Subject: Eight-legged walking robot for research and display

Hello,

We are a small firm that builds robots to order, mostly for one university lab or museum at a time. We need an eight-legged walking robot for gait-learning research that can also be shown in a gallery. We expect to make ten a year.

Each leg must be driven on its own, and the software must read how hard every joint works. The robot should notice obstacles 150 mm before its body reaches them, and feel contact at the front, rear and belly. It should see light from ahead, above and both sides. Visitors should recognise a lobster, see which legs are working, and see some of the electronics.

It walks on dry indoor floors at 20 mm/s or more, with 25 mm clear under everything, and carries a 0.3 kg instrument. It must get up from its belly unaided, instrument included. Its pen allows 650 mm of length and 450 mm of width with the legs in any position; anything soft enough to bend harmlessly against the fence may reach further. One person lifts it, so 4.5 kg at most with its battery.

Power is our 6 V, 15 A supply. It comes from the ceiling with a serial line in an 8 mm cable, inside corrugated conduit 13 mm over the ribs, 11.2 mm in the grooves, 3 mm pitch. If that supply fails, the robot carries on without restarting, for at least 15 minutes. The battery must be changeable with the overhead cable attached. Someone will sooner or later leave the robot hanging by that cable, without its instrument, and it must survive. One switch on the robot must stop all legs.

Parts and materials should stay under €3,000 a robot, with no tooling to write off. We have mills, a lathe, saws, welding, printers, a sheet laser and a press brake, and suppliers for castings, mouldings, machined plastics, circuit boards and surface treatment.

Regards,
Workshop manager

# The design

## What a foot has to carry

I size the joints at the brief's limit: 4.5 kg of robot and 0.3 kg of instrument. With two legs stepping and six down, a foot carries 4.8 × 9.81 / 6 = 7.8 N. When the robot gets up, all eight share: 5.9 N each, but with the legs spread. The pen limits reach, the floor asks for 25 mm of clearance, and a lift by the overhead cable puts the whole weight on one fitting.

## Two driven axes a leg, not three

A third axis would let a foot follow any path. It would also add eight servos of 65 g, or 0.52 kg before brackets, and eight more channels to pay for. Two axes are enough. Swing turns about a vertical axis and lift about a horizontal one, and the knee is a fixed bend in the leg plate. If the lift angle is trimmed during the stride, the foot runs on a straight track 50 mm outside the swing axis. The price is about 1.5 mm of height difference between soles, so the feet share the load unevenly.

## Leg length, clearance and pace

The upper arm is 47 mm, and the sole is 62.5 mm beyond the knee, which puts it 96 mm from the lift axis. In the walk the shins stand nearly upright. The lowest point of the body, the chin post, then clears the floor by 29 mm.

A foot sweeps about 36 mm while the other three pairs step, so the body gains 12 mm a step. At 0.49 s a step that is 24 mm/s. The returning leg swings 40° in 0.25 s, or 160°/s, against 370°/s unloaded.

## Sixteen equal servos

With the leg stretched level, the lift axis needs 7.8 N × 0.096 m = 0.75 N m. I choose a stock digital servo with metal gears and two ball races. On the 6 V rail I count on 0.85 N m steadily and 2.3 N m at stall. Geared motors with separate encoders and drivers would do the same work, but sixteen sets would strain the price.

In the walk the lever is at most 36 mm, to the outer edge of the sole. Even if uneven soles push one foot to 13 N, lift needs 0.47 N m, as long as the foot isn't dragged in or out. Swing, with a friction of 0.8 and a lever of 59 mm, needs 13 × 0.8 × 0.059 = 0.61 N m.

## Hips outside the hull

Swing servos inside the hull would keep the hips slim. Two of them at 20 mm each beside a 33.5 mm battery need 73.5 mm, and there are 62 mm between the walls. So the swing servo hangs in a C-shaped outrigger and turns with the leg. The lift servo stands beside it on end.

In the lowest stance a foot can press with about 11 N, 92 mm from the swing axis. That is 1 N m of tilt, too much to leave to the short bearing span in a servo. Opposite each output, a 6 mm steel pin therefore runs in an acetal hub with a 6.1 mm bore. The hub floats 0.4 mm on slack screws, finds its place on the pin and is then tightened, so folded sheet needn't line up perfectly.

Two folded brackets of 1 mm sheet join the servo cases by their lugs. They leave 0.3 mm at the case ends and have 3.2 mm holes for M2.5 screws, which take up bend scatter. The leg is a flat 3 mm plate in 6061-T6, and a folded strap runs round the lift servo to its hub.

## A folded hull round a long battery

Ten robots a year cannot repay a mould or a die, so the hull is laser-cut, folded and anodised 5052 sheet. Walls, belly and deck are 1.5 mm; frames and outriggers are 2 mm. Every bend has an inside radius of one thickness. Only 2 mm sheet is tapped, up to M2; other threads in sheet are clinch nuts or clinch standoffs. The outrigger screws pass through the walls into the frames, so leg loads don't rely on thin panels.

Five nickel-cadmium D cells form a stick 308 mm long. They give 6 V directly and can supply the full rail current. The stick weighs 0.74 kg, so it lies low along the keel in a polypropylene trough that keeps it off the metal. A battery on the back would be easier to reach, but would raise the centre of mass and take the room of the boards.

The fan tail, the swept boom and the faceted head make the lobster. The tail's front flange is also the battery hatch.

## Hanging by the cable

A clamp milled from acrylic grips the conduit with two ribs that stand in its grooves. At 3.8 kg the pull is 37 N, and the ribs see 37 / 61 mm² = 0.6 MPa. Bolting the clamp to the smoked acrylic cover would put that pull into a brittle sheet. Instead, two shoulder screws pass through the cover and seat on brass pillars, whose studs run through the power board into the deck's standoffs. O-rings under their heads press the acrylic down with about 40 N. Screws in acrylic go in dry, because thread locker cracks it.

## Two supplies and sixteen currents

Cable and battery each pass a 15 A fuse and an ideal diode. A supervisor holds the battery off while the cable gives more than 4.75 V. Each servo has its own resettable fuse and a shunt, which gives the software its measure of effort. The processor eases the legs at 14.4 A in all; with 0.4 A for logic this stays within 15 A. The rear toggle switch drops a relay that feeds all sixteen servos.

Servo leads loop under the swing axes and enter through oval grommets in the belly's bevels. The grommets let a lead through with its plug on.

## Feeling and seeing

Two spring-wire whiskers reach about 210 mm ahead of the boom. Levers in the boom arms feel the front corners, a wire bow feels the rear, and two sprung leaves under the belly press switches. The head holds nine light sensors, four infrared pairs and, on the centre line of its front wall, a distance sensor that spans 60°. It takes turns with the infrared pairs, since all of them work at 940 nm. Sixteen red lamps, one for each servo, show through the lid.

## Assembly and battery change

Belly, frames and trough go together first, then deck, boards, walls and outriggers. Each hip is built aside and slid in, and its pin goes in last. Bumper, boom and tail are wired aside and plug in. Head and covers close the hull.

To change the battery, undo two screws, draw the tail back on its coiled wires, pull two plugs and draw the stick out by its loop. The overhead cable and rear cover stay on.

## Check against the brief

- **Length:** met, 570 mm of the 650 allowed, from boom levers to tail bow, whiskers excluded.
- **Width:** met, under 385 mm of the 450 allowed, with opposite legs at full reach.
- **Mass:** met, 3.8 kg against a limit of 4.5.
- **Clearance:** met, 29 mm at the lowest point of the walk, where 25 are asked.
- **Speed:** 24 mm/s by calculation; to be tested.
- **Payload:** enough torque in the walk by calculation; to be tested. There is no mount, and no strap for the instrument in the model yet; it is to be strapped on behind the head, and I still have to ask for its size.
- **Getting up:** 4.1 × 9.81 / 8 × 0.096 = 0.48 N m a lift servo; to be tested on real floors.
- **Own power:** 5 Ah / 14.8 A = 20 minutes at the current limit; to be tested with worn cells.
- **Changeover without restart:** to be tested under load.
- **Battery change with the cable on:** met, two screws.
- **Hanging by the cable:** 0.6 MPa at the ribs. But the shoulder screws stand 14 mm behind the conduit's axis, so even a straight pull pries on them with 37 × 20.5 / 6.5 = 117 N about the clamp's rear edge. The robot also hangs tilted, because the cable sits 63.5 mm behind the hull's middle. Screws, clamp and cover have to be worked out for both; then to be tested as a whole.
- **Joint effort, separate drive and stop switch:** met, with a servo and a shunt for each of the sixteen joints, and one switch for their common relay.
- **Obstacle notice:** to be tested for a wall; the whiskers reach 210 mm ahead, but close only when the tip is about 50 mm aside. To be tested for a thin post on the centre line: it can pass between the whiskers, and the front infrared pairs look about 39° to each side, so the distance sensor looks straight ahead from the head's front wall and spans the gap. The boom levers stand 102 mm ahead of that wall, so it must see a thin post 102 + 150 = 252 mm ahead and as far aside as a whisker tip, 121 mm, which is √(252² + 121²) = 280 mm away. The sensor is rated to 3.5 m and looks 30° to each side, which at 252 mm ahead covers 252 × tan 30° = 145 mm. Whether it picks out so thin a post is to be tested, and also that it doesn't take the whiskers for posts.
- **Contact at front, rear and belly:** met at the front corners, the rear and both ends of the belly; missed in the middle of the front, where the boom has no switch, and under the middle of the hull, where the leaves are screwed fast. The boom needs a spring-wire bow across its middle, and the hull a third leaf under the screwed ends of the other two, each with its own switch and processor input. The third leaf must be sprung at both ends, since a screwed end of its own would feel nothing either. Still to be worked out are the springs, the seats of both switches and the way of their wires: the boom's and the chin's plugs are full, and when the robot lies down, the floor comes within 7 mm of the rear leaf's screwed end.
- **Light from ahead, above and the sides:** met; three of the head's sensors face ahead, two up and one straight to each side.
- **Lobster shape, lamps and visible electronics:** provided; legibility to be tested with visitors.
- **Cost:** not costed, so the €3,000 limit isn't shown to hold; parts and materials must be priced before release. Folded sheet, stock servos and the absence of moulds serve it.

Some thin margins stay open. In a low crouch on five feet, a laden lift servo may need 0.8 of its 0.85 N m, and the chin post clears the floor by only 1 mm. The 0.85 is itself an assumption, so this stance must be raised, which shortens the lever and frees the chin. The upper hip bracket may see 155 MPa at its bend relief against a yield of 193; both figures are estimates to be tested. Steps repeat the load, and 5052-H32 has a fatigue strength of only about 117 MPa, so the bracket's life has to be worked out too; if it falls short, the bracket needs thicker sheet. Legs 2 and 3 could touch, so the controller limits their swing toward each other to 50° together. There are no brakes, so without power the robot sinks onto its belly.

I have still to draw the front bow and the third leaf into the model below. I won't release it for building without both, because the robot would miss touches that the brief asks it to notice.

design.py (build123d, millimetres) builds the pieces and their assembly, and ends with product, the parts list, where each made piece names the folder of its shop programs. Its other words: bodies: what moves as one, the first standing still; joins: how the copies of a body hold; joints: a tree, each at 0 in the pose drawn; flexible: thin and springy; followers: pushed along until they touch; cables: drawn only; order: each copy with the way it comes from, and how far; show: about six seconds of the product at work; carries: the load of its use; yearly: how many are made in a year; spec: the ratings, loads, sizes and flows of such a product; drives: what moves each axis; tools: tool points with their payload; balances: it walks, flies, swims or balances. Part 1 of 4:

FILE: design.py
"""An eight-legged walking robot: sixteen servos on a folded aluminium hull."""

from collections import defaultdict, namedtuple
from math import acos, asin, atan2, copysign, cos, degrees, hypot, pi, radians, sin, tan

from build123d import *


# The head points to -y. Heights count from the top of the outriggers. Every bend in sheet has an inside radius of one thickness.
STAND = 101  # top of the outriggers above the floor
THIN, PANEL, PLATE = 1, 1.5, 2  # sheet thicknesses
CLEAR = {1.6: 1.8, 2: 2.4, 2.5: 2.9, 3: 3.4}  # clearance holes
PITCH = {1.6: 0.35, 2: 0.4, 2.5: 0.45, 3: 0.5}
SUNK = {2: 4.5, 2.5: 5.6}  # countersinks for ISO 10642
CLINCH_D = 4.2  # shank of the M2.5 clinch nuts and the M3 clinch standoffs
SMALL_CLINCH = (3.6, 4.2, 1.6)  # shank, body and height of the M2 clinch nuts in thin flanges
LEAD_IN = 0.3
# Sheet is tapped only where it is as thick as the screw; other threads in sheet are clinch nuts. Screws in metal are set with medium thread locker.
# Locker cracks acrylic, so the eight screws of rear cover and clamp go in dry: the two shoulder screws with 0.5 N m, the six with captive washers with 0.06 N m (5.5 MPa in the acrylic).

# Hull
HALF_W, HALF_L, DECK_LINE = 32.5, 184.5, 2  # over the walls, over the ends, top of walls and covers
INNER_W = HALF_W - PANEL
WALL_FOOT, KEEL = -59.5, -71  # lower edge of the walls, underside of the belly
KEEL_W = HALF_W - (WALL_FOOT - KEEL)  # the bevels stand at 45 degrees
BEVEL_L = 13.4
FLOOR = KEEL + PANEL
HIP_X, INNER_HIP, OUTER_HIP = 70, 55.5, 170.5
STATIONS = (-OUTER_HIP, -INNER_HIP, INNER_HIP, OUTER_HIP)
WEB_SCREW_Y, WEB_SCREW_Z = 8.5, (-10.5, -48.5)
COVER_SCREW_Y, COVER_SCREW_Z = (17.5, 128), -3.5
HANGER_Y, HANGER_Z = 8.8, -9.5
COVER_JOINT, REAR_LIP = 2, 9
COVER_T, COVER_FLANGE = 3, 5.8
FRAME_Y, FRAME_FLANGE, END_FLANGE = 72.5, 30.5, 28
FOOT_X, FOOT_W, TAB_L, TAB_SCREW = 15.5, 8, 12, 8.5  # tabs that the belly is screwed to
LEDGE_X, LEDGE_W = 22, 8
CLEAT = (8, 12, 5)
CLEAT_STAGGER, CLEAT_SCREW_X = 6, 26
CABLE_HOLE, LEAD_SLOT, TAIL_HOLE = (28, 9), (16, 8), (8, 8)  # for grommets; the ovals let an 8-pole and a 3-pole plug through
GROMMET_WALL, GROMMET_RIM, GROMMET_LIP, LEAD_SLOT_UP = 1.5, 2, 1.8, 7.1
LEAD_STATIONS = (-OUTER_HIP, -33, 33, OUTER_HIP)  # clear of the cross frames, under the open gap between deck and wall
HEAD_CABLE_Y, TOGGLE_AT, JACK_AT, JACK_D = -99.5, (14, -14), (-14, -14), 8

# Battery, deck and boards
BOARD_T, BOARD_HOLE_X, POST_L, PILLAR_L, PILLAR_STUD = 1.6, 21, 6, 20, 6  # two pillars lead the tether's pull past the smoked cover into the deck
BOARD_Z = DECK_LINE - COVER_T - PILLAR_L - BOARD_T
DECK_Z, DECK_W, DECK_STOP, HANGER_W = BOARD_Z - POST_L, 50, (30, 26), 25  # underside
FOAM, FOAM_GAP = (24, 15, 2), 1.5  # two pads over the battery and one ahead of it, squeezed by a quarter
BATTERY_D, BATTERY_L, BATTERY_STOP, BATTERY_DOOR, PULL_LOOP = 33.5, 308, 30, 35.5, (12, 22, 9)  # with the tail off it is unplugged, and its loop draws it out to the rear
PLUG_WINDOW, PLUG_WINDOW_TOP, PLUG_WINDOW_R = (46, 20), -22, 3  # widens the door, so that finger and thumb reach the plugs of battery and tail
BATTERY_Y, BATTERY_Z = HALF_L - BATTERY_STOP - BATTERY_L / 2, DECK_Z - FOAM_GAP - BATTERY_D / 2
TROUGH_R, TROUGH_Y, TROUGH_TONGUE, CRADLE_R = 16.9, (-152, 172), 12, 18  # a plastic trough keeps the cells off the metal
TROUGH_Z = BATTERY_Z - BATTERY_D / 2 + TROUGH_R
MAIN_Y, MAIN_L, MAIN_HOLES = -56, 184, (-88, 0, 88)
POWER_Y, POWER_ENDS, POWER_HOLES = 96, (-54, 68), (-50, 50)  # its rear end overhangs the deck, with the sockets of battery and tail underneath
SERVO_PLUG_X, SERVO_PLUG_Y = 19, ((-72, -60), (-26, -14), (20, 32), (56, 68))  # swing and lift of each station
MAIN_PLUGS = {"boom": (0, -86, 0, 8), "chin": (0, -78, 0, 6), "front belly": (-8, -69, 90, 2), "head": (0, -51, 0, 8), "lamps": (0, -42, 0, 6), "main link": (-9.5, 80, 0, 8)}  # place, angle, poles
POWER_PLUGS = {"power link": (-9.5, -42, 0, 8), "serial": (-13.5, -33, 0, 3), "switch": (13, 52, 0, 2), "charge": (2.5, 52, 0, 3)}
TAIL_PLUG_X, TAIL_POLES = 7.6, 6  # a side-entry socket that faces the hatch
KeyedPair = namedtuple("KeyedPair", "wide high long grip pitch hole pins_back pads_back")  # Amass plug and socket; the pins and the middle of the pads count from the mouth
XT30, XT60 = KeyedPair(9.9, 5.2, 9, 7.5, 5, 1.9, 13.1, 8.1), KeyedPair(15.6, 8.2, 16, 8, 7.2, 2.7, 16.4, 13.4)
HeavyPlug = namedtuple("HeavyPlug", "board x y way kind underneath", defaults=[False])  # its mouth, and the way it faces along y
HEAVY_PLUGS = {"Battery": HeavyPlug("power", -9.5, POWER_ENDS[1], 1, XT30, True), "Tether": HeavyPlug("power", 0, -10, -1, XT60), "Rail": HeavyPlug("main", 10, 92.1, 1, XT30)}
RAIL_WIRES, RAIL_PITCH, RAIL_HOLE = (10, -29), 6, 2  # where the servo rail's lead is soldered into the power board
POLE_PITCH, SOCKET, PLUG_H = 2.5, (4.9, 5.75, 7), 9.8  # JST XH: length beyond the outer poles, depth, height; mated
HOOKUP_D, CORE_D, LEAD_PITCH, LEAD_HOLE = 0.9, 3, 2.54, 0.9

# Servo of the standard size: the lugs' underside is z = 0, the output turns about z, the long end lies at -x
SERVO_L, SERVO_W, SERVO_UP, SERVO_DOWN, SERVO_NOSE = 40.4, 20, 10, 26.7, 10.1
LUG_PITCH, LUG_SPAN, LUG_T, BOOT = (49.5, 10), 54.5, 2.5, (4, 6, 3.5)  # the rubber boot of the lead: length, width, height
SERVO_MID, SERVO_TAIL = SERVO_NOSE - SERVO_L / 2, SERVO_L - SERVO_NOSE
LUG_X = (SERVO_MID + LUG_PITCH[0] / 2, SERVO_MID - LUG_PITCH[0] / 2)
BOSS_D, BOSS_H, SPLINE_D, SPLINE_TEETH, SPLINE_TOP, LEAD_Z = 13, 1.6, 5.9, 25, 15.4, -23.5
HORN_D, HORN_T, HORN_FACE, HORN_PCD = 20, 3, 16.5, 14.5
HORN_HOLES = [(HORN_PCD / 2, 0), (0, HORN_PCD / 2), (-HORN_PCD / 2, 0), (0, -HORN_PCD / 2)]

# Hip: the swing axis is z, x points outward, y toward the leg plate
SWING_Z = -PLATE - HORN_FACE  # lugs of the swing servo
SLIP, TOP_GAP, LUG_HOLE = 0.3, 1, 3.2  # at a case's ends, over the swing servo, and the brackets' wide holes for M2.5; they take up the bends' scatter
HIP_TOP_Z = SWING_Z + SERVO_UP + TOP_GAP
LIFT_X, LIFT_Y, LIFT_Z = 20.5, 1, HIP_TOP_Z - SLIP - SERVO_TAIL  # lift axis, and its servo's lugs
CRADLE_Z = LIFT_Z - SERVO_NOSE - SLIP - THIN
CRADLE_BACK = -SERVO_TAIL - SLIP - THIN
LIGHTENING_D, WING_Y, LIP = 9, -18, 6.5
PIN_D, PIN_L, HUB_L, HUB_FLANGE, HUB_BOSS, HUB_BORE, END_FLOAT = 6, 7, 7, 4.5, 10, 6.1, 0.5
HUB_HOLE = 2.8  # a hub floats 0.4 each way on its slack screws, finds its place on the pin, and is then tightened
BOOT_NOTCH = 6  # open to the side, so that a servo goes in with its plug on
ARM_W, WEB_W, WEB_HOLE, ARM_HOLE_X, PIVOT_HOLE, HORN_SCREW_HOLE = 20, 28, 18, -21.5, 8.5, 6
LOWER_ARM = CRADLE_Z - END_FLOAT - HUB_L  # its upper face
TIE_X, TIE_W, TIE_END, LEAD_D = -20, 2.5, 7, 2.2

# Leg: the lift axis is z, x runs along the upper arm
LEG_T, LEG_W, THIGH, SHIN, KNEE, TIP_W = 3, 21.5, 47, 61, 58.5, 8.6
THIGH_HOLES = ((17.5, 11.5), (34, 12.5))  # from the axis, diameter
SHIN_HOLES = ((2.5, 11.5), (17, 10.5), (29.5, 9), (41, 7.5))  # from the knee, diameter
LEG_FACE, STRAP_FACE = LIFT_Y + HORN_FACE, CRADLE_BACK - END_FLOAT - HUB_L  # inner faces
STRAP_X, STRAP_W, STRAP_LIP, STRAP_SCREW = 24, 15, 4.5, (12, 7.2)
FOOT_L, FOOT_WIDE, FOOT_NARROW, FOOT_T, SOLE, FOOT_R = 19, 15, 13, 6, 1.5, 1.5
TANG_W, BARB, BARB_L, BARBS = 10, 0.4, 3, (4, 10)  # the parallel tip under the foot, its barbs counted from the end
SWING_RANGE, LIFT_RANGE = (-45, 45), (-55, 35)

# Head
FACETS = [(35, -HALF_L), (69.5, -156.5), (69.5, -133), (32, -133)]  # corners of one half, from the front
NECK = [FACETS[-1], (32, -57), (19, -31)]
HEAD_TOP, NECK_FALL, HEAD_FLANGE, LID_SCREW_IN = 31.5, 6.6, 9, 6
LID_SCREWS = [(-20, 20), (0,), (0,), (7,)]  # along each facet, from its middle
NECK_SCREW_X, NECK_SCREW_Y, NECK_REAR_SCREW = 27, 73, 12
TRAY_SCREWS, NECK_SCREWS = [(20, -160), (20, -142)], [(15, -118), (15, -55)]
HIGH_EYE, LOW_EYE = 24.3, 9
EYES = [[(-19.5, 16.5, "Light sensor"), (0, HIGH_EYE, "Distance sensor"), (19.5, 16.5, "Light sensor"), (0, LOW_EYE, "Small light sensor")],
        [(-7.4, HIGH_EYE, "Infrared receiver"), (7.4, HIGH_EYE, "Infrared emitter"), (-7.4, LOW_EYE, "Small light sensor")],
        [(-5.8, HIGH_EYE, "Infrared receiver"), (5.8, HIGH_EYE, "Infrared emitter"), (-5.8, LOW_EYE, "Small light sensor")], []]
BEZEL = {"Light sensor": (11.5, 7), "Distance sensor": (11.5, 7), "Infrared receiver": (11.5, 7), "Infrared emitter": (11.5, 7), "Small light sensor": (7, 5)}  # rim, hole
EYE_DEPTH, TOP_EYE = 13, (39.5, -151.5)
EYE_SCREW_X, EYE_SCREW_Z, EYE_POST = 30.5, (7, 26), 10
EYE_BOARD, EYE_BOARD_Z = (68, 25), sum(EYE_SCREW_Z) / 2
EYE_PLUGS = {"sensors": (-15, -8, 0, 8), "right top": (28.5, 0, 90, 2), "left top": (-28.5, 0, 90, 2)}
EYE_PADS = (6.5, 3.6, 9)  # first, pitch and height of the side sensors' solder holes
LAMP_X, LAMP_Y, LAMP_PITCH, LAMP_COUNT, LAMP_POST = 22, 10, 7.62, 8, 6  # along the sloping lid
LAMP_SCREWS = [(21, 4.3), (19, 69.5)]
LAMP_BOARD, LAMP_PLUG = (48, 1.2, 72.6), (0, 37.5, 0, 6)  # width, from, to

# Bumper, boom and whiskers
BUMPER_GAP, BUMPER_W, BUMPER_Z, BUMPER_BEVEL = 10, 58, (-9, -61), 9
BUMPER_FACE = -HALF_L - BUMPER_GAP - PLATE
BUMPER_SCREW_X, BUMPER_SCREW_Z, CHIN_EYE_Z = 24, (-15, -48.5), -47.8
CHANNEL, CHANNEL_T, BOOM_Z, BOOM_KNEE, BOOM_ARM, BOOM_SWEEP = 12.7, 1.6, -31, 33.5, 115, 43
BOOM_SCREW_X, BOOM_WIRE_X, BOOM_WIRE_D, BOOM_WINDOW = 20, 9, 5, (28, 10)  # the boom's plug passes the window in the bumper plate
BOOM_SWITCHES, BOOM_SWITCH_IN, BOOM_POST, BOOM_BACK_SCREW, BOOM_NOTCH = (76, 104), 7.1, (89, 8.6), 95, (77.5, 4, 2.5)
BAR, BAR_Z, WHISKER_X = (40, 6.2, 3), -56.8, 12.3
WIRE_D, EYE_R, WASHER = 0.8, 1.8, (6, 2.7, 0.5)
STEM_BUSH = (2.5, 0.85, 5)  # insulates a contact's stem from bar and plate
WHISKER = [("FEED", 0.5), ("BEND", 270, EYE_R), ("FEED", 4.5), ("TURN", -81.5), ("BEND", 111, EYE_R), ("FEED", 320)]
WHISKER_TIP = (3, 5, 3)  # diameter, length and depth of the cap that blunts it
CONTACT_STEM, CONTACT_OUT, CONTACT_LEAN = 23.5, 15, 3  # a whisker meets its ring when its tip is 50 aside; the stem is bent to centre the ring
CONTACT = [("FEED", CONTACT_STEM - 1.2), ("BEND", 90, 1.2), ("FEED", 4.6), ("TURN", 90), ("BEND", 270, 1.2), ("FEED", 0.3)]

# Belly pads
PAD_W, PAD_Y, PAD_T, PAD_GAP, PAD_SCREW = 46, (20, 186), 0.8, 5, (13, 26)
PADS, PAD_Z, PAD_LIFT = ("front pad", "rear pad"), KEEL - PAD_GAP - PAD_T, 1.28  # it bends from its root until it meets the belly's screw heads
CHIN_Y, CHIN_D, CHIN_L, CHIN_CHAMFER, CHIN_THREAD = 162, 20, 23, 0.5, 8.5  # on the centre line and 1 clear of the floor
BELLY_SWITCH_Z = -64  # set in its holes so that the pad stops just before the lever does

# Tail
TAIL_ROOT, TAIL_RISE, TAIL_SPLAY = (0, HALF_L + 0.8, -30.4), 10.5, 24
TAIL_ROOT_W, TAIL_SIDE, TAIL_L, SKIRT_L = 31.5, 88.5, 89, 75
TAIL_FLOOR_Z, TAIL_FLOOR_END = -38, 272
HATCH_W, HATCH_FOOT, HATCH_BEVEL, TAIL_SCREW, HATCH_WIRE = 52, -69, 3, (22, -53), (10, -48)  # the floor's flange shuts the battery in
SHUTTER_L, SHUTTER_GAP = 6.3, 0.5  # a lip on the hood's root shuts the plug window
SKIRT_SCREW, SKIRT_FOOT = (9, -33.3), (70, 9, 5)  # along the skirt and height; along, width and screw
TAIL_SWITCH, TAIL_WIRE_HOLE = (44, 268.8), (HATCH_WIRE[0], 215)
FEELER_Y, FEELER_POST = 283, 3
FEELER_HALF = [("BEND", 38, 6), ("FEED", 12), ("BEND", 127, 2.5), ("FEED", 6), ("TURN", 180), ("BEND", 70, 3), ("FEED", 14), ("TURN", 180), ("BEND", 270, EYE_R), ("FEED", 0.5)]
FEELER_BACK = 96

# Tether
TETHER_Y, CONDUIT_D, TETHER_D, RIB_PITCH = 63.5, 13, 8, 3
CLAMP_W, CLAMP_H, CLAMP_BACK = 50, 19, {-1: 13, 1: 20.5}  # the outer faces of cap and base count from the tether's axis
CLAMP_GAP, CLAMP_SCREW, CLAMP_FIXING = 0.6, (16.5, 10.5), (18.5, 14)
CLAMP_RECESS, CLAMP_THREAD = (6.5, 5.5), 7.7  # for a cross screw's head and washer, and its length in the base
# Two shoulder screws seat on the pillars, so their preload stays in metal; an O-ring under each head holds the acrylic down with about 40 N
SHOULDER_D, SHOULDER_L, SHOULDER_HEAD, SHOULDER_THREAD = 4, 18, (7, 3), 7
SHOULDER_HOLE, SHOULDER_RECESS, RING_CORD, RING_GAP = 4.5, 8, 1.5, 1.2
GROOVE_D, CLAMP_RIBS, CLAMP_RIB, CLAMP_RIB_D = 11.2, 2, 1, 11.4  # the clamp's ribs stand in the conduit's grooves
CLAMP_SOCKET, TETHER_SLOT = CLAMP_RIBS * RIB_PITCH, TETHER_D + 1  # the cover's slot is open to the left, so the cover slides off the cable
CONDUIT_PATH = [(-1.5, 42), (-10.5, 72), (-36, 114), (-72, 156), (-113, 199), (-153, 237), (-178, 269), (-194, 309)]

# Lever microswitches: case length, height, thickness, foot below the holes, hole pitch, hole, hinge x, hinge height, lever length, lever width, terminal length
SMALL_SWITCH = (12.8, 6.5, 5.8, 1.5, 6.5, 2, -5.4, 5.3, 10.8, 3.2, 3.5)
LONG_SWITCH = (*SMALL_SWITCH[:8], 16.5, *SMALL_SWITCH[9:])  # on the boom: the outer lever stands 2.3 ahead of the arm's corner, which takes the push once the switch has closed
LARGE_SWITCH = (19.8, 10.2, 6.4, 2.9, 9.5, 2.35, -8.6, 7.6, 16, 3.6, 6.4)
LEVER_LIFT, LEVER_TRAVEL, ROLLER_D, ROLLER_RISE = 12.5, 10.5, 4.8, 3.4
TOGGLE_BUSH, TOGGLE_PIVOT, TOGGLE_THROW, TOGGLE_TAGS = 6, 7, 25, [(-4.7, 0, -13.9), (0, 0, -13.9)]
JACK_L, JACK_TAGS = 10, [(-2.5, 0, -14), (2.5, 0, -14)]

X, Y, Z = Vector(1, 0, 0), Vector(0, 1, 0), Vector(0, 0, 1)
SIDES = (-1, 1)
ON_BASE = (Align.CENTER, Align.CENTER, Align.MIN)
HANGING = (Align.CENTER, Align.CENTER, Align.MAX)


def polar(length, angle, start=(0, 0)):
    return start[0] + length * cos(radians(angle)), start[1] + length * sin(radians(angle))


def both(points):
    """Points of the right half, and their mirror images in the order that closes an outline."""
    return [*points, *[(-p[0], *p[1:]) for p in reversed(points)]]


def outline(points):
    """A polygon in the open sketch; a third number rounds that corner."""
    shape = Polygon(*[p[:2] for p in points], align=None, mode=Mode.PRIVATE)
    face = shape.face()
    for x, y, radius in (p for p in points if len(p) == 3):
        face = face.fillet_2d(radius, [face.vertices().sort_by_distance((x, y, 0))[0]])
    add(face)


def holes(points, d):
    with Locations(*points):
        Circle(d / 2, mode=Mode.SUBTRACT)


def oval(length, width, mode=Mode.ADD):
    return SlotOverall(length, width, mode=mode) if length > width else Circle(width / 2, mode=mode)


def drill(points, axis, d, depth):
    """Holes that reach depth each way from the points."""
    with Locations(*[Plane(p, z_dir=axis) for p in points]):
        Hole(d / 2, depth)


def countersink(points, axis, screw, t):
    with Locations(*[Plane(p, z_dir=axis) for p in points]):
        CounterSinkHole(CLEAR[screw] / 2, SUNK[screw] / 2, t, 90)


def edge_of(wall, at, toward):
    return wall.location * Location((*at, 0), (0, 0, toward - 90))


def beyond(wall, at, toward, angle, t):
    """The plane of the wall that follows a bend: x along the bend, y away from it."""
    pivot = 2 * t if angle > 0 else -t
    return Plane(edge_of(wall, at, toward) * Pos(0, 0, pivot) * Rot(angle, 0, 0) * Pos(0, 0, -pivot))


def fold(wall, at, toward, width, angle, t):
    """Adds a bend at the edge of a wall whose middle is at and which faces toward; a positive angle folds up. Gives the next wall's plane."""
    edge = Plane(edge_of(wall, at, toward))
    with BuildSketch(Plane(edge.origin + edge.z_dir * t / 2, edge.x_dir, edge.y_dir)) as section:
        Rectangle(width, t)
    pivot = edge.origin + edge.z_dir * (2 * t if angle > 0 else -t)
    revolve(section.sketch, Axis(pivot, edge.x_dir * (1 if angle > 0 else -1)), abs(angle))
    return beyond(wall, at, toward, angle, t)


def flange(wall, at, toward, width, angle, t, length, corner=1):
    """A bend and a plain rectangular flange."""
    plane = fold(wall, at, toward, width, angle, t)
    with BuildSketch(plane) as leaf:
        outline(both([(width / 2, 0), (width / 2, length, corner) if corner else (width / 2, length)]))
    extrude(leaf.sketch, amount=t)
    return plane


def setback(angle, t):
    """From the start of a bend to the corner of its outer faces."""
    return 2 * t * tan(radians(angle / 2))


def wire_path(start, heading, toward, steps):
    """The centre line of a wire that is fed, turned and bent."""
    at, heading, toward, edges = Vector(start), Vector(heading), Vector(toward), []
    for word, amount, *radius in steps:
        if word == "FEED":
            edges.append(Edge.make_line(at, at := at + heading * amount))
        elif word == "TURN":
            toward = toward.rotate(Axis((0, 0, 0), heading), amount)
        else:
            centre, axis = at + toward * radius[0], Axis((0, 0, 0), heading.cross(toward))
            edges.append(Edge.make_three_point_arc(at, *[centre + (at - centre).rotate(axis, a) for a in (amount / 2, amount)]))
            at, heading, toward = edges[-1] @ 1, heading.rotate(axis, amount), toward.rotate(axis, amount)
    return edges


def bent_wire(start, heading, toward, steps):
    with BuildPart() as wire:
        with BuildSketch(Plane(start, z_dir=heading)):
            Circle(WIRE_D / 2)
        sweep(path=Wire(wire_path(start, heading, toward, steps)))
    return wire.part


def other_hand(part):
    with BuildPart() as mirrored:
        add(part)
        mirror(about=Plane.XZ, mode=Mode.REPLACE)
    return mirrored.part


# ---------------------------------------------------------------- hull

WEB_SCREWS = [(y + s * WEB_SCREW_Y, z) for y in STATIONS for s in SIDES for z in WEB_SCREW_Z]
BELLY_SCREWS = [(s * FOOT_X, e * (y - TAB_SCREW)) for s in SIDES for e in SIDES for y in (FRAME_Y, HALF_L)]
DECK_SCREWS = [(s * LEDGE_X, e * (FRAME_Y - TAB_SCREW)) for s in SIDES for e in SIDES]
BOARD_POSTS = [(s * BOARD_HOLE_X, mid + y) for s in SIDES for mid, ys in ((MAIN_Y, MAIN_HOLES), (POWER_Y, POWER_HOLES)) for y in ys]
PILLARS = both([(CLAMP_FIXING[0], TETHER_Y + CLAMP_FIXING[1])])
CLEAT_SCREWS = [(s * CLEAT_SCREW_X, y + s * CLEAT_STAGGER) for s in SIDES for y in COVER_SCREW_Y]
PAD_SCREWS = [(s * PAD_SCREW[0], e * PAD_SCREW[1]) for e in SIDES for s in SIDES]
BELLY = Plane.XY.offset(KEEL)
BEVELS = {s: ((s * (KEEL_W - setback(45, PANEL)), 0), 90 - 90 * s) for s in SIDES}
WALL_PLANE = Plane.YZ
BELLY_SWITCH_SCREWS = both([(LARGE_SWITCH[4] / 2, BELLY_SWITCH_Z)])
BUMPER_SCREWS = both([(BUMPER_SCREW_X, z) for z in BUMPER_SCREW_Z])


def make_side_wall():
    with BuildPart() as wall:
        with BuildSketch(WALL_PLANE):
            outline(both([(HALF_L, WALL_FOOT, 1), (HALF_L, DECK_LINE, 1)]))
            holes(WEB_SCREWS, CLEAR[2])
            holes(both([(y, COVER_SCREW_Z) for y in COVER_SCREW_Y] + [(HANGER_Y, HANGER_Z)]), CLEAR[2])
        extrude(amount=PANEL)
    return wall.part


def make_belly():
    with BuildPart() as belly:
        with BuildSketch(BELLY):
            Rectangle(2 * BEVELS[1][0][0], 2 * HALF_L)
            with Locations((0, -HALF_L), (0, HALF_L)):
                RectangleRounded(LARGE_SWITCH[0] + 2.2, 19, 1, mode=Mode.SUBTRACT)  # the belly switches look out here
            holes(BELLY_SCREWS, CLEAR[2])
            holes(PAD_SCREWS, CLINCH_D)
            holes([(0, -CHIN_Y)], 8)  # room for the chin post's screw
        extrude(amount=PANEL)
        for at, toward in BEVELS.values():
            bevel = flange(BELLY, at, toward, 2 * HALF_L, 45, PANEL, BEVEL_L)
            with BuildSketch(bevel):
                with Locations(*[(y, LEAD_SLOT_UP) for y in LEAD_STATIONS]):
                    oval(*LEAD_SLOT)
            extrude(amount=PANEL, mode=Mode.SUBTRACT)
    return belly.part


# A frame stands on x and z with its outer face at y = 0; its flanges point to -y.
FRAME = Plane.XZ
FRAME_W = INNER_W - 2 * PLATE
FRAME_FOOT = FLOOR + 2 * PLATE
FRAME_BOTTOM = [(FOOT_X - FOOT_W / 2 - PLATE, FLOOR + 0.5, 1), (FOOT_X - FOOT_W / 2 - PLATE, FRAME_FOOT + 1, 0.9), (FOOT_X - FOOT_W / 2, FRAME_FOOT + 1, 0.9),
                (FOOT_X - FOOT_W / 2, FRAME_FOOT), (FRAME_W - 3, FRAME_FOOT), (FRAME_W, FRAME_FOOT + 3)]


def frame_feet():
    for s in SIDES:
        flange(FRAME, (s * FOOT_X, FRAME_FOOT), -90, FOOT_W, 90, PLATE, TAB_L - 2 * PLATE)
    drill([(s * FOOT_X, -TAB_SCREW, FLOOR) for s in SIDES], Z, 2, PLATE)


def frame_threads(face, station):
    drill([(s * INNER_W, station - face + e * WEB_SCREW_Y, z) for s in SIDES for e in SIDES for z in WEB_SCREW_Z], X, 2, PLATE)


def end_plate(top, flange_top):
    """What the front and the rear plate share."""
    with BuildSketch(FRAME) as face:
        outline(both([*FRAME_BOTTOM, (FRAME_W, top)]))
    extrude(face.sketch, amount=PLATE)
    for s in SIDES:
        flange(FRAME, (s * FRAME_W, (flange_top + WALL_FOOT + 1) / 2), 90 - 90 * s, flange_top - WALL_FOOT - 1, 90, PLATE, END_FLANGE - 2 * PLATE)
    frame_feet()
    frame_threads(HALF_L, OUTER_HIP)


def make_front_plate():
    with BuildPart() as plate:
        end_plate(DECK_LINE - PANEL, DECK_LINE - PANEL)
        with BuildSketch(FRAME):  # behind the bumper
            with Locations(*BUMPER_SCREWS):
                Circle(CLINCH_D / 2)
            with Locations(*BELLY_SWITCH_SCREWS):
                Circle(CLEAR[2] / 2)
            with Locations((0, BOOM_Z)):
                oval(*CABLE_HOLE)
            with Locations((0, CHIN_EYE_Z)):
                Circle(3)  # room for the chin sensor's leads
        extrude(amount=PLATE, mode=Mode.SUBTRACT)
    return plate.part


def make_rear_plate():
    with BuildPart() as plate:
        end_plate(DECK_LINE - 2 * PLATE, DECK_LINE - 2 * PLATE - 1)
        flange(FRAME, (0, DECK_LINE - 2 * PLATE), 90, 2 * FRAME_W, 90, PLATE, REAR_LIP - 2 * PLATE)
        with BuildSketch(FRAME):  # the battery and the rear belly switch pass here
            with Locations((0, BATTERY_Z)):
                Circle(BATTERY_DOOR / 2)
                Rectangle(2 * FOOT_X - FOOT_W, BATTERY_DOOR, align=(Align.CENTER, Align.MAX))
            with Locations((0, PLUG_WINDOW_TOP)):
                RectangleRounded(*PLUG_WINDOW, PLUG_WINDOW_R, align=(Align.CENTER, Align.MAX))
        extrude(amount=PLATE, mode=Mode.SUBTRACT)
        drill([(x, 0, z) for x, z in both([TAIL_SCREW])], Y, CLINCH_D, PLATE)
        drill([(TOGGLE_AT[0], 0, TOGGLE_AT[1])], Y, TOGGLE_BUSH + 0.2, PLATE)
        drill([(JACK_AT[0], 0, JACK_AT[1])], Y, JACK_D + 0.2, PLATE)
    return plate.part


def make_cross_frame():
    top, low, high = DECK_Z - 2 * PLATE, WEB_SCREW_Z[1] - 5, WEB_SCREW_Z[0] + 3.5
    seat_z = TROUGH_Z - TROUGH_R - THIN + CRADLE_R
    with BuildPart() as frame:
        with BuildSketch(FRAME):
            outline(both([*FRAME_BOTTOM, (FRAME_W, top)]))
            with Locations((0, seat_z + CRADLE_R)):
                SlotCenterToCenter(2 * CRADLE_R, 2 * CRADLE_R, rotation=90, mode=Mode.SUBTRACT)  # the battery's trough lies here
        extrude(amount=PLATE)
        for s in SIDES:
            flange(FRAME, (s * LEDGE_X, top), 90, LEDGE_W, 90, PLATE, TAB_L - 2 * PLATE)
            half, reach = (top - 1 - low) / 2, FRAME_FLANGE - 2 * PLATE
            side = fold(FRAME, (s * FRAME_W, low + half), 90 - 90 * s, 2 * half, 90, PLATE)
            up = high - low - half
            with BuildSketch(side):
                outline([(s * half, 0), (s * half, reach, 1), (-s * up, reach, 1), (-s * up, 1, 1), (-s * half, 1), (-s * half, 0)])
            extrude(amount=PLATE)
        frame_feet()
        frame_threads(FRAME_Y, INNER_HIP)
        drill([(s * LEDGE_X, -TAB_SCREW, DECK_Z) for s in SIDES], Z, 2, PLATE)
    return frame.part


DECK = Plane.XY.offset(DECK_Z)
DECK_STOP_Y = BATTERY_Y - BATTERY_L / 2 - FOAM_GAP


def make_deck():
    end, ear = -DECK_STOP_Y - PANEL, INNER_W - 2 * PANEL
    with BuildPart() as deck:
        with BuildSketch(DECK):
            RectangleRounded(DECK_W, 2 * end, 1)
            Rectangle(2 * ear, HANGER_W)
            holes(DECK_SCREWS, CLEAR[2])
            holes(BOARD_POSTS + PILLARS, CLINCH_D)
            with Locations(*both([(TROUGH_R + THIN / 2, 0)])):
                Rectangle(PANEL, TROUGH_TONGUE + 0.4, mode=Mode.SUBTRACT)  # for the trough's tongues
        extrude(amount=PANEL)
        flange(DECK, (0, -end), -90, DECK_STOP[0], -90, PANEL, DECK_STOP[1], 3)  # stops the battery
        for s in SIDES:
            flange(DECK, (s * ear, 0), 90 - 90 * s, HANGER_W, 90, PANEL, HANGER_Z + 3.5 - DECK_Z - 2 * PANEL)
        drill([(s * INNER_W, e * HANGER_Y, HANGER_Z) for s in SIDES for e in SIDES], X, SMALL_CLINCH[0], PANEL)
    return deck.part


def make_battery_trough():  # its edges lie under the deck, and two tongues hold it lengthwise
    front, rear = TROUGH_Y
    with BuildPart() as trough:
        with BuildSketch(Plane.XZ.offset(-front)):
            for radius, mode in ((TROUGH_R + THIN, Mode.ADD), (TROUGH_R, Mode.SUBTRACT)):
                with Locations((0, TROUGH_Z + CRADLE_R)):
                    SlotCenterToCenter(2 * CRADLE_R, 2 * radius, rotation=90, mode=mode)
            with Locations((0, DECK_Z)):
                Rectangle(DECK_W, DECK_W, align=(Align.CENTER, Align.MIN), mode=Mode.SUBTRACT)
        extrude(amount=front - rear)
        with Locations(*both([(TROUGH_R + THIN / 2, 0, DECK_Z)])):
            Box(THIN, TROUGH_TONGUE, PANEL, align=ON_BASE)
    return trough.part


def make_foam_strip():
    with BuildPart() as strip:
        with BuildSketch():
            RectangleRounded(*FOAM[:2], 3)
        extrude(amount=FOAM[2])
    return strip.part


FRONT_COVER = Plane.XY.offset(DECK_LINE - PANEL)


def make_front_cover():
    fold_x, start, end = INNER_W - 2 * PANEL, -COVER_SCREW_Y[1] - 22, -COVER_SCREW_Y[0] + 4
    edge = INNER_W - 0.2
    with BuildPart() as cover:
        with BuildSketch(FRONT_COVER):
            outline(both([(edge, -HALF_L, 1), (edge, start - PANEL), (fold_x - 1, start - PANEL), (fold_x - 1, start), (fold_x, start),
                          (fold_x, end), (fold_x - 1, end), (fold_x - 1, end + PANEL), (edge, end + PANEL), (edge, COVER_JOINT, 1)]))
            holes(both(TRAY_SCREWS + NECK_SCREWS), SMALL_CLINCH[0])
            with Locations((0, HEAD_CABLE_Y)):
                oval(*CABLE_HOLE, Mode.SUBTRACT)
        extrude(amount=PANEL)
        for s in SIDES:
            flange(FRONT_COVER, (s * fold_x, (start + end) / 2), 90 - 90 * s, end - start, -90, PANEL, COVER_FLANGE)
        drill([(s * INNER_W, -y, COVER_SCREW_Z) for s in SIDES for y in COVER_SCREW_Y], X, SMALL_CLINCH[0], PANEL)
    return cover.part


REAR_COVER = Plane.XY.offset(DECK_LINE - COVER_T)


def make_rear_cover():
    with BuildPart() as cover:
        with BuildSketch(REAR_COVER) as plan:
            outline(both([(INNER_W - 0.2, COVER_JOINT + 0.2, 1), (INNER_W - 0.2, HALF_L - REAR_LIP - 0.2, 1)]))
            holes(CLEAT_SCREWS, CLEAR[2.5])
            holes(PILLARS, SHOULDER_HOLE)
            with Locations((HALF_W, TETHER_Y)):
                SlotCenterToCenter(2 * HALF_W, TETHER_SLOT, mode=Mode.SUBTRACT)
            fillet([v for v in plan.vertices() if v.X > INNER_W - 1 and abs(v.Y - TETHER_Y) < TETHER_SLOT], 1)
        extrude(amount=COVER_T)
    return cover.part


def make_cleat():  # lies against the wall at x = 0, under the cover
    with BuildPart() as cleat:
        with Locations((-CLEAT[0] / 2, CLEAT_STAGGER / 2, 0)):
            Box(*CLEAT, align=HANGING)
        drill([(0, 0, -CLEAT[2] / 2)], X, 2, CLEAT[0])
        drill([(CLEAT_SCREW_X - INNER_W, CLEAT_STAGGER, 0)], Z, 2.5, CLEAT[2])
    return cleat.part


CLAMP_BORES = (CONDUIT_D, TETHER_D - 0.4)  # the conduit's crests lie in grooves, and the cable is squeezed
CLAMP_GROOVES = [CLAMP_H - (k + 1) * RIB_PITCH for k in range(CLAMP_RIBS)]  # their floors
RING_SEAT = SHOULDER_L - COVER_T - RING_GAP  # floor of a shoulder screw's recess


def clamp_half(side):
    """Half of the block about the tether's axis, standing on z = 0."""
    depth = CLAMP_BACK[side] - CLAMP_GAP / 2
    with Locations((0, side * (CLAMP_GAP + depth) / 2, 0)):
        Box(CLAMP_W, depth, CLAMP_H, align=ON_BASE)
    drill([(0, 0, CLAMP_H)], Z, CLAMP_RIB_D, CLAMP_SOCKET)
    with Locations(*[(0, 0, z) for z in CLAMP_GROOVES]):
        Cylinder(CLAMP_BORES[0] / 2, RIB_PITCH - CLAMP_RIB, align=ON_BASE, mode=Mode.SUBTRACT)
    drill([(0, 0, 0)], Z, CLAMP_BORES[1], CLAMP_H)


def make_clamp_base():
    with BuildPart() as block:
        clamp_half(1)
        threads = [(s * CLAMP_SCREW[0], CLAMP_GAP / 2, CLAMP_SCREW[1]) for s in SIDES]
        drill(threads, Y, 2.5, CLAMP_THREAD + 2 * PITCH[2.5])
        drill(threads, Y, 2.5 - PITCH[2.5], CLAMP_THREAD + 3.5 * PITCH[2.5])
        fixings = both([(*CLAMP_FIXING, CLAMP_H)])
        drill(fixings, Z, SHOULDER_HOLE, CLAMP_H)
        drill(fixings, Z, SHOULDER_RECESS, CLAMP_H - RING_SEAT)
    return block.part


def make_clamp_cap():
    with BuildPart() as block:
        clamp_half(-1)
        heads = [(s * CLAMP_SCREW[0], -CLAMP_BACK[-1], CLAMP_SCREW[1]) for s in SIDES]
        drill(heads, Y, CLEAR[2.5], CLAMP_BACK[-1])
        drill(heads, Y, *CLAMP_RECESS)
    return block.part


BELLY_PAD = Plane.XY.offset(PAD_Z)


def make_belly_pad():  # a leaf that the floor lifts against a switch
    with BuildPart() as pad:
        with BuildSketch(BELLY_PAD):
            outline(both([(PAD_W / 2, PAD_Y[0], 3), (PAD_W / 2, PAD_Y[1], 1)]))
            holes(both([PAD_SCREW]), CLEAR[2.5])
            holes([(0, CHIN_Y)], CLEAR[3])
        extrude(amount=PAD_T)
    return pad.part


def make_chin_post():
    with BuildPart() as post:
        Cylinder(CHIN_D / 2, CHIN_L, align=HANGING)
        chamfer(post.edges().filter_by(GeomType.CIRCLE), CHIN_CHAMFER)
        Hole(1.5, CHIN_THREAD)  # M3
        Hole((3 - PITCH[3]) / 2, CHIN_THREAD + 2)
    return post.part


# ---------------------------------------------------------------- hips and legs

OUTRIGGER = Plane.YZ.offset(HALF_W - HIP_X)
SWING_LUGS = [(s * LUG_PITCH[1] / 2, y) for y in LUG_X for s in SIDES]
LIFT_LUGS = [(LIFT_X + s * LUG_PITCH[1] / 2, LIFT_Z - x) for x in LUG_X for s in SIDES]
LUG_TAB = 5.5
LIFT_TAB_W = SERVO_W - 1
TOP_RELIEF = 3  # round bend relief in the hip top, where the foot's load passes from the lift servo's tab to the swing servo


def make_outrigger():
    top, low = -2 * PLATE, LOWER_ARM + PLATE
    reach = HIP_X - HALF_W - 2 * PLATE
    with BuildPart() as outrigger:
        with BuildSketch(OUTRIGGER):
            outline(both([(ARM_W / 2, low), (ARM_W / 2, low + 1), (WEB_W / 2, low + 1, 2), (WEB_W / 2, top - 1, 2), (ARM_W / 2, top - 1), (ARM_W / 2, top)]))
            holes([(0, sum(WEB_SCREW_Z) / 2)], WEB_HOLE)
        extrude(amount=PLATE)
        for z, toward in ((top, 90), (low, -90)):
            with BuildSketch(fold(OUTRIGGER, (0, z), toward, ARM_W, 90, PLATE)):
                Rectangle(ARM_W, reach, align=(Align.CENTER, Align.MIN))
                with Locations((0, reach)):
                    Circle(ARM_W / 2)
            extrude(amount=PLATE)
        drill([(0, 0, 0)], Z, HORN_SCREW_HOLE, PLATE)
        drill([(ARM_HOLE_X, 0, 0)], Z, LIGHTENING_D, PLATE)
        drill([(0, 0, LOWER_ARM)], Z, PIVOT_HOLE, PLATE)
        countersink([(*p, 0) for p in HORN_HOLES], Z, 2, PLATE)
        drill([(*p, LOWER_ARM) for p in HORN_HOLES], Z, HUB_HOLE, PLATE)
        countersink([(HALF_W - HIP_X + PLATE, s * WEB_SCREW_Y, z) for s in SIDES for z in WEB_SCREW_Z], X, 2, PLATE)
    return outrigger.part


HIP_TOP = Plane.XY.offset(HIP_TOP_Z)


def make_hip_top():
    half, near, far = SERVO_W / 2, SERVO_NOSE + SLIP - THIN, -SERVO_TAIL - SLIP + THIN
    inner, outer, tab = half + TOP_RELIEF, LIFT_X + LIFT_TAB_W / 2, LIFT_Y - 2 * THIN
    with BuildPart() as top:
        with BuildSketch(HIP_TOP):
            outline([(-half, far), (half, far), (half, WING_Y, 1), (outer, WING_Y), (outer, tab), (half, tab), (half, near), (-half, near)])
            holes([((half + inner) / 2, tab)], TOP_RELIEF)
            holes([(0, 0)], BOSS_D + 1)
            holes([(0, -20), (LIFT_X - 0.5, -9.5)], LIGHTENING_D)
        extrude(amount=THIN)
        for y, toward in ((near, 90), (far, -90)):  # steps down to the swing servo's lugs
            drop = SERVO_UP + TOP_GAP - LUG_T - 3 * THIN
            step = flange(HIP_TOP, (0, y), toward, SERVO_W, -90, THIN, drop, 0)
            flange(step, (0, drop), 90, SERVO_W, 90, THIN, LUG_TAB)
        flange(HIP_TOP, ((inner + outer) / 2, tab), 90, outer - inner, 90, THIN, LUG_TAB, 2)
        flange(HIP_TOP, (outer, (WING_Y + tab - 1) / 2), 0, tab - 1 - WING_Y, -90, THIN, LIP - 2 * THIN)
        flange(HIP_TOP, (-half, -12), 180, 18, -90, THIN, LIP - 2 * THIN)
        drill([(x, y, SWING_Z + LUG_T) for x, y in SWING_LUGS], Z, LUG_HOLE, THIN)
        drill([(x, LIFT_Y, z) for x, z in LIFT_LUGS[2:]], Y, LUG_HOLE, THIN)
    return top.part


CRADLE = Plane.XY.offset(CRADLE_Z)


def make_hip_cradle():
    half, back, tab = SERVO_W / 2, CRADLE_BACK + 2 * THIN, LIFT_Y - 2 * THIN
    inner, outer = LIFT_X - LIFT_TAB_W / 2, LIFT_X + LIFT_TAB_W / 2
    with BuildPart() as cradle:
        with BuildSketch(CRADLE):
            outline([(-half, back), (outer, back), (outer, tab), (inner, tab), (inner, tab - 1), (half, tab - 1), (half, 7, 5), (-half, 7, 5)])
            holes([(0, 0)], CLINCH_D)
            with Locations((outer, LIFT_Y + LEAD_Z)):
                SlotOverall(LIFT_TAB_W + BOOT[1] + 4, BOOT_NOTCH, mode=Mode.SUBTRACT)  # for the lift servo's boot
        extrude(amount=THIN)
        flange(CRADLE, (LIFT_X, tab), 90, LIFT_TAB_W, -90, THIN, LUG_TAB, 2)
        mid, foot = (outer - half) / 2, CRADLE_Z + 2 * THIN
        wall = fold(CRADLE, (mid, back), -90, outer + half, 90, THIN)
        high, low = SWING_Z - 2 * THIN - foot, LIFT_Z + 8 - foot
        with BuildSketch(wall):
            outline([(mid + half, 0), (mid + half, high), (mid - half, high), (mid - half, low, 1), (mid - outer, low, 4), (mid - outer, 0)])
            holes([(mid, low)], LIGHTENING_D)
            holes([(mid - LIFT_X, LIFT_Z - foot)], CLINCH_D)
        extrude(amount=THIN)
        flange(wall, (mid, high), 90, SERVO_W, -90, THIN, LUG_TAB)
        drill([(x, y, SWING_Z) for x, y in SWING_LUGS[2:]], Z, LUG_HOLE, THIN)
        drill([(x, LIFT_Y, z) for x, z in LIFT_LUGS[:2]], Y, LUG_HOLE, THIN)
    return cradle.part


def make_mirrored_hip_top():
    return other_hand(make_hip_top())


def make_mirrored_hip_cradle():
    return other_hand(make_hip_cradle())


def make_idler_hub():  # its flange face is z = 0
    with BuildPart() as hub:
        Cylinder(HORN_D / 2, HUB_FLANGE, align=HANGING)
        Cylinder(HUB_BOSS / 2, HUB_L, align=HANGING)
        Hole(HUB_BORE / 2)
        rims = hub.edges().filter_by(GeomType.CIRCLE).group_by(Axis.Z)
        chamfer(rims[0] + rims[-1], LEAD_IN)
        with Locations(*HORN_HOLES):
            Hole(1, HUB_FLANGE)  # M2
    return hub.part


def on_shin(along, across=0):
    """A point of the lower leg, from the knee."""
    return polar(across, KNEE - 90, polar(along, KNEE, (THIGH, 0)))


STRAP_SCREWS = [(STRAP_SCREW[0], s * STRAP_SCREW[1]) for s in SIDES]
SHIN_TAPER = (LEG_W - TIP_W) / 2 / SHIN


def make_leg():  # stands on its inner face; y points to the floor
    half = LEG_W / 2
    corners = []
    for s in SIDES:  # where the edges of thigh and shin meet
        root, tip = on_shin(0, s * half), on_shin(SHIN, s * TIP_W / 2)
        corners.append((root[0] + (tip[0] - root[0]) * (-s * half - root[1]) / (tip[1] - root[1]), -s * half))
    neck = SHIN + SOLE - FOOT_L
    tang = [(half - SHIN_TAPER * neck, neck), (TANG_W / 2, neck, 1)]  # across and along the shin
    for back in BARBS[::-1]:
        tang += [(TANG_W / 2, SHIN - back - BARB_L), (TANG_W / 2 + BARB, SHIN - back - BARB_L), (TANG_W / 2, SHIN - back)]
    tip = [(*on_shin(along, across), *radius) for across, along, *radius in both([*tang, (TANG_W / 2, SHIN, 1)])]
    with BuildPart() as leg:
        with BuildSketch():
            outline([(0, -half), (*corners[1], 10), *tip, (*corners[0], 8), (0, half)])
            Circle(half)
            holes([(0, 0)], PIVOT_HOLE)
            for x, d in THIGH_HOLES:
                holes([(x, 0)], d)
            for along, d in SHIN_HOLES:
                holes([on_shin(along)], d)
        extrude(amount=LEG_T)
        countersink([(*p, LEG_T) for p in HORN_HOLES + STRAP_SCREWS], Z, 2, LEG_T)
    return leg.part


def make_mirrored_leg():
    return other_hand(make_leg())


STRAP_SPAN = LEG_FACE - STRAP_FACE + THIN
STRAP = Plane((STRAP_X, 0, 0), Z, -X)


def make_strap():  # in the leg's frame: its tab lies on the leg at z = 0
    half, reach = STRAP_W / 2 - 2 * THIN, STRAP_X - 2 * THIN
    flare = HORN_D / 2 - half
    with BuildPart() as strap:
        with BuildSketch(STRAP):
            with Locations((-STRAP_SPAN / 2, 0)):
                Rectangle(STRAP_SPAN - 4 * THIN, 2 * half)
        extrude(amount=THIN)
        for s in SIDES:
            flange(STRAP, (-STRAP_SPAN / 2, s * half), 90 * s, STRAP_SPAN - 4 * THIN - 1, 90, THIN, STRAP_LIP - 2 * THIN)
        with BuildSketch(fold(STRAP, (-2 * THIN, 0), 0, 2 * half, 90, THIN)):
            outline(both([(half, 0), (HORN_D / 2, flare), (HORN_D / 2, reach - 8.5, 1)]))
            holes([(0, reach)], HORN_D + 1)
            holes([(y, reach - x) for x, y in STRAP_SCREWS], CLEAR[2])
        extrude(amount=THIN)
        with BuildSketch(fold(STRAP, (2 * THIN - STRAP_SPAN, 0), 180, 2 * half, 90, THIN)):
            outline(both([(half, 0), (HORN_D / 2, flare), (HORN_D / 2, reach)]))
            with Locations((0, reach)):
                Circle(HORN_D / 2)
                holes([(0, 0)], PIVOT_HOLE)
                holes(HORN_HOLES, HUB_HOLE)
        extrude(amount=THIN)
    return strap.part


# ---------------------------------------------------------------- head

HEAD_FLOOR = Plane.XY.offset(DECK_LINE)
LID = Plane.XY.offset(HEAD_TOP - PANEL)
SLOPE = beyond(LID, (0, NECK[0][1]), 90, -NECK_FALL, PANEL)
WALL_START = DECK_LINE + 2 * THIN

def rim_of(corners):
    """For a closed outline of a tray: the corners of its flat floor, and for each side its middle, the way it faces, its length and the tangents of half the turn at its ends."""
    faces = [degrees(atan2(b[1] - a[1], b[0] - a[0])) - 90 for a, b in zip(corners, corners[1:] + corners[:1])]
    turns = [(b - a) % 360 / 2 for a, b in zip(faces[-1:] + faces, faces)]
    flat = [polar(-2 * THIN / cos(radians(turn)), face - turn, c) for c, face, turn in zip(corners, faces, turns)]
    mitres = [tan(radians(turn)) for turn in turns]
    sides = [(((a[0] + b[0]) / 2, (a[1] + b[1]) / 2), face, hypot(b[0] - a[0], b[1] - a[1]), start, end)
             for a, b, face, start, end in zip(flat, flat[1:] + flat[:1], faces, mitres, mitres[1:] + mitres[:1])]
    return flat, sides


TRAY_FLAT, TRAY_SIDES = rim_of(both(FACETS[:3]))
REAR_WALL_L = TRAY_FLAT[2][0] - FACETS[3][0] - 0.2
REAR_WALLS = [((s * (TRAY_FLAT[2][0] - REAR_WALL_L / 2), TRAY_FLAT[2][1]), 90) for s in SIDES]
HEAD_WALLS = [(TRAY_SIDES[5], 0, 1), (TRAY_SIDES[0], 1, 1), (TRAY_SIDES[4], 1, -1), (TRAY_SIDES[1], 2, 1), (TRAY_SIDES[3], 2, -1), (REAR_WALLS[0], 3, -1), (REAR_WALLS[1], 3, 1)]  # side, facet, hand


def on_facet(side, along, z, inward=0):
    """A point on a wall's outer face, along it from its middle, anticlockwise."""
    return (*polar(along, side[1] + 90, polar(2 * THIN - inward, side[1], side[0])), z)


HEAD_EYES = [(kind, on_facet(side, hand * along, z), Vector(*polar(1, side[1]), 0)) for side, facet, hand in HEAD_WALLS for along, z, kind in EYES[facet]]
EYE_SCREWS = [(s * EYE_SCREW_X, z) for s in SIDES for z in EYE_SCREW_Z]
LID_FIXINGS = [on_facet(side, hand * along, HEAD_TOP, LID_SCREW_IN) for side, facet, hand in HEAD_WALLS for along in LID_SCREWS[facet]]
NECK_END = (NECK[2][1] - SLOPE.origin.Y) / cos(radians(NECK_FALL))
NECK_FIXINGS = [SLOPE.from_local_coords((x, y, PANEL)) for x, y in both([(NECK_SCREW_X, NECK_SCREW_Y), (NECK_REAR_SCREW, NECK_END - LID_SCREW_IN)])]
LAMPS = [(s * LAMP_X, LAMP_Y + k * LAMP_PITCH) for s in SIDES for k in range(LAMP_COUNT)]
BACK_SCREWS = [on_facet(side, s * LID_SCREWS[3][0], 0, LID_SCREW_IN)[:2] for side in REAR_WALLS for s in SIDES]
SEAM = 0.2  # each side of a corner


def make_head_tray():
    high, reach = HEAD_TOP - PANEL - 2 * THIN - WALL_START, HEAD_FLANGE - 2 * THIN
    with BuildPart() as tray:
        with BuildSketch(HEAD_FLOOR):
            outline(TRAY_FLAT)
            holes(both(TRAY_SCREWS), CLEAR[2])
            holes(BACK_SCREWS, CLEAR[2])
        extrude(amount=THIN)
        for (at, toward, length, start, end), _, _ in HEAD_WALLS[:-2]:
            half = length / 2 - SEAM
            wall = fold(HEAD_FLOOR, at, toward, 2 * half, 90, THIN)
            edges = [[(s * half, 0), (s * (half + m), m), (s * (half + m), high - m), (s * half, high)] for s, m in ((1, start), (-1, end))]
            with BuildSketch(wall):
                outline(edges[0] + edges[1][::-1])
            extrude(amount=THIN)
            with BuildSketch(fold(wall, (0, high), 90, 2 * half, 90, THIN)):
                outline([(half, 0), (half - reach * start, reach), (reach * end - half, reach), (-half, 0)])
            extrude(amount=THIN)
        for kind, at, out in HEAD_EYES:
            drill([at], out, BEZEL[kind][1], THIN)
        drill([(x, -HALF_L, z) for x, z in EYE_SCREWS], Y, CLEAR[2], THIN)
        drill(LID_FIXINGS, Z, SMALL_CLINCH[0], PANEL + THIN)
    return tray.part


def make_head_back():  # closes the head on each side of the neck; its outer face is y = 0
    half, reach, low, top = REAR_WALL_L / 2 - SEAM, HEAD_FLANGE - 2 * THIN, WALL_START + THIN, HEAD_TOP - PANEL - 2 * THIN
    with BuildPart() as back:
        with BuildSketch(FRAME):
            outline(both([(half, low), (half, top)]))
        extrude(amount=THIN)
        for z, toward in ((top, 90), (low, -90)):
            with BuildSketch(fold(FRAME, (0, z), toward, 2 * half, 90, THIN)):
                outline(both([(half, 0), (half - reach, reach)]))
                holes(both([(LID_SCREWS[3][0], LID_SCREW_IN - 2 * THIN)]), SMALL_CLINCH[0])
            extrude(amount=THIN)
    return back.part


def under_lid(point):
    """Height of the sloping lid's underside over a point."""
    return SLOPE.origin.Z - (point.Y - SLOPE.origin.Y) * tan(radians(NECK_FALL))


def make_neck():
    flat, sides = rim_of(both([(NECK[0][0], NECK[0][1] - 2 * THIN + 0.2), *NECK[1:]]))
    fall = radians(NECK_FALL)
    with BuildPart() as neck:
        with BuildSketch(HEAD_FLOOR):
            outline(flat)
            holes(both(NECK_SCREWS), CLEAR[2])
            with Locations((0, HEAD_CABLE_Y)):
                oval(*[size + 2 * GROMMET_RIM + 2 for size in CABLE_HOLE], Mode.SUBTRACT)
        extrude(amount=THIN)
        for k, (at, toward, length, start, end) in enumerate(sides[:5]):
            half = length / 2 - SEAM
            wall = fold(HEAD_FLOOR, at, toward, 2 * half, 90, THIN)
            drop = (2 * THIN / cos(fall), 0.3, setback(90 - NECK_FALL, THIN))[min(k, 4 - k)]  # what the top bend takes
            tops = [(s * half, under_lid(wall.from_local_coords((s * half, 0))) - WALL_START - drop) for s in SIDES]
            wider = [0.9 * m if m < 0.9 else 0 for m in (end, start)]
            edges = [[(x, 0), (x + s * m, 1), (x + s * m, y - 1), (x, y)] if m else [(x, 0), (x, y)] for s, (x, y), m in zip(SIDES, tops, wider)]
            with BuildSketch(wall):
                outline(edges[1] + edges[0][::-1])
            extrude(amount=THIN)
            middle = (0, (tops[0][1] + tops[1][1]) / 2)
            if k == 2:
                flange(wall, middle, 90, 2 * half, 90 - NECK_FALL, THIN, HEAD_FLANGE - 2 * THIN)
            elif k in (0, 4):
                s, span = (1 if k == 0 else -1), half / cos(fall)
                with BuildSketch(fold(wall, middle, 90 + s * NECK_FALL, 2 * span, 90, THIN)):
                    outline([(s * span, 0), (s * span, 3), (s * (7.5 - span), 3), (s * (6.5 - span), 5.8), (-s * span, 5.8), (-s * span, 0)])  # narrow beside the lamps
                extrude(amount=THIN)
        drill(NECK_FIXINGS, SLOPE.z_dir, SMALL_CLINCH[0], PANEL + THIN)
    return neck.part


def make_head_lid():
    with BuildPart() as lid:
        with BuildSketch(LID):
            outline(both([(*p, 2) for p in FACETS[:3]]))
            holes(both([TOP_EYE]), BEZEL["Light sensor"][1])
        extrude(amount=PANEL)
        with BuildSketch(fold(LID, (0, NECK[0][1]), 90, 2 * NECK[0][0], -NECK_FALL, PANEL)):
            outline(both([(NECK[0][0], 0), (NECK[1][0], NECK_END - NECK[2][1] + NECK[1][1], 2), (NECK[2][0], NECK_END, 2)]))
            holes(LAMPS, 5.1)
        extrude(amount=PANEL)
        countersink(LID_FIXINGS, Z, 2, PANEL)
        countersink(NECK_FIXINGS + [SLOPE.from_local_coords((*p, PANEL)) for p in both(LAMP_SCREWS)], SLOPE.z_dir, 2, PANEL)
    return lid.part


# ---------------------------------------------------------------- bumper, boom and whiskers

BUMPER = Plane.XZ.offset(-BUMPER_FACE - PLATE)
WHISKER_BAR = Plane((0, BUMPER_FACE, BAR_Z), X, -Y)
WHISKER_START = ((-EYE_R, -WHISKER[0][1], WIRE_D / 2), Y, X)
CONTACT_START = ((0, 0, -CONTACT_STEM), Z, X)
RING = wire_path(*WHISKER_START, WHISKER)[-1].position_at(CONTACT_OUT, PositionMode.LENGTH) + X * WHISKER_X  # on the bar's face
WHISKER_WAY = wire_path(*WHISKER_START, WHISKER)[-1] % 0
WHISKER_END = (wire_path(*WHISKER_START, WHISKER)[-1] @ 1) + X * WHISKER_X
CONTACT_RING = wire_path(*CONTACT_START, CONTACT)[-2].arc_center
STEMS = both([polar(-CONTACT_RING.length, CONTACT_LEAN, (RING.X, RING.Y))])
BOOM_SCREWS, BOOM_WIRES = both([(BOOM_SCREW_X, 0)]), both([(BOOM_WIRE_X, 0)])


def make_bumper_plate():
    half, (top, low) = BUMPER_W / 2, BUMPER_Z
    with BuildPart() as plate:
        with BuildSketch(BUMPER):
            outline(both([(half - BUMPER_BEVEL, low, 1), (half, low + BUMPER_BEVEL, 1), (half, top, 1)]))
            holes([(0, CHIN_EYE_Z)], BEZEL["Light sensor"][1])
            with Locations((0, BOOM_Z)):
                holes(BOOM_SCREWS, CLINCH_D)
                oval(*BOOM_WINDOW, Mode.SUBTRACT)
            with Locations((0, BAR_Z)):
                holes(both([(WHISKER_X, 0)]), CLEAR[2.5])
                holes(STEMS, STEM_BUSH[0] + 0.4)
        extrude(amount=PLATE)
        countersink([(x, BUMPER_FACE, z) for x, z in BUMPER_SCREWS], -Y, 2.5, PLATE)
    return plate.part


def channel(start, end, start_mitre, end_mitre):
    """A length of channel along x with its back on y = 0, open to -y."""
    with BuildSketch() as plan:
        outline([(start, 0), (start + CHANNEL * tan(radians(start_mitre)), -CHANNEL), (end - CHANNEL * tan(radians(end_mitre)), -CHANNEL), (end, 0)])
    extrude(plan.sketch, amount=CHANNEL / 2, both=True)
    with Locations(((start + end) / 2, -CHANNEL_T - CHANNEL / 2, 0)):
        Box(end - start, CHANNEL, CHANNEL - 2 * CHANNEL_T, mode=Mode.SUBTRACT)


def make_boom_middle():
    with BuildPart() as boom:
        channel(-BOOM_KNEE, BOOM_KNEE, BOOM_SWEEP / 2, BOOM_SWEEP / 2)
        drill([(x, 0, 0) for x, _ in BOOM_SCREWS], Y, CLEAR[2.5], CHANNEL_T)
        drill([(x, 0, 0) for x, _ in BOOM_WIRES], Y, BOOM_WIRE_D, CHANNEL_T)
    return boom.part


BOOM_SWITCH_SCREWS = [(x + s * SMALL_SWITCH[4] / 2, -BOOM_SWITCH_IN) for x in BOOM_SWITCHES for s in SIDES]
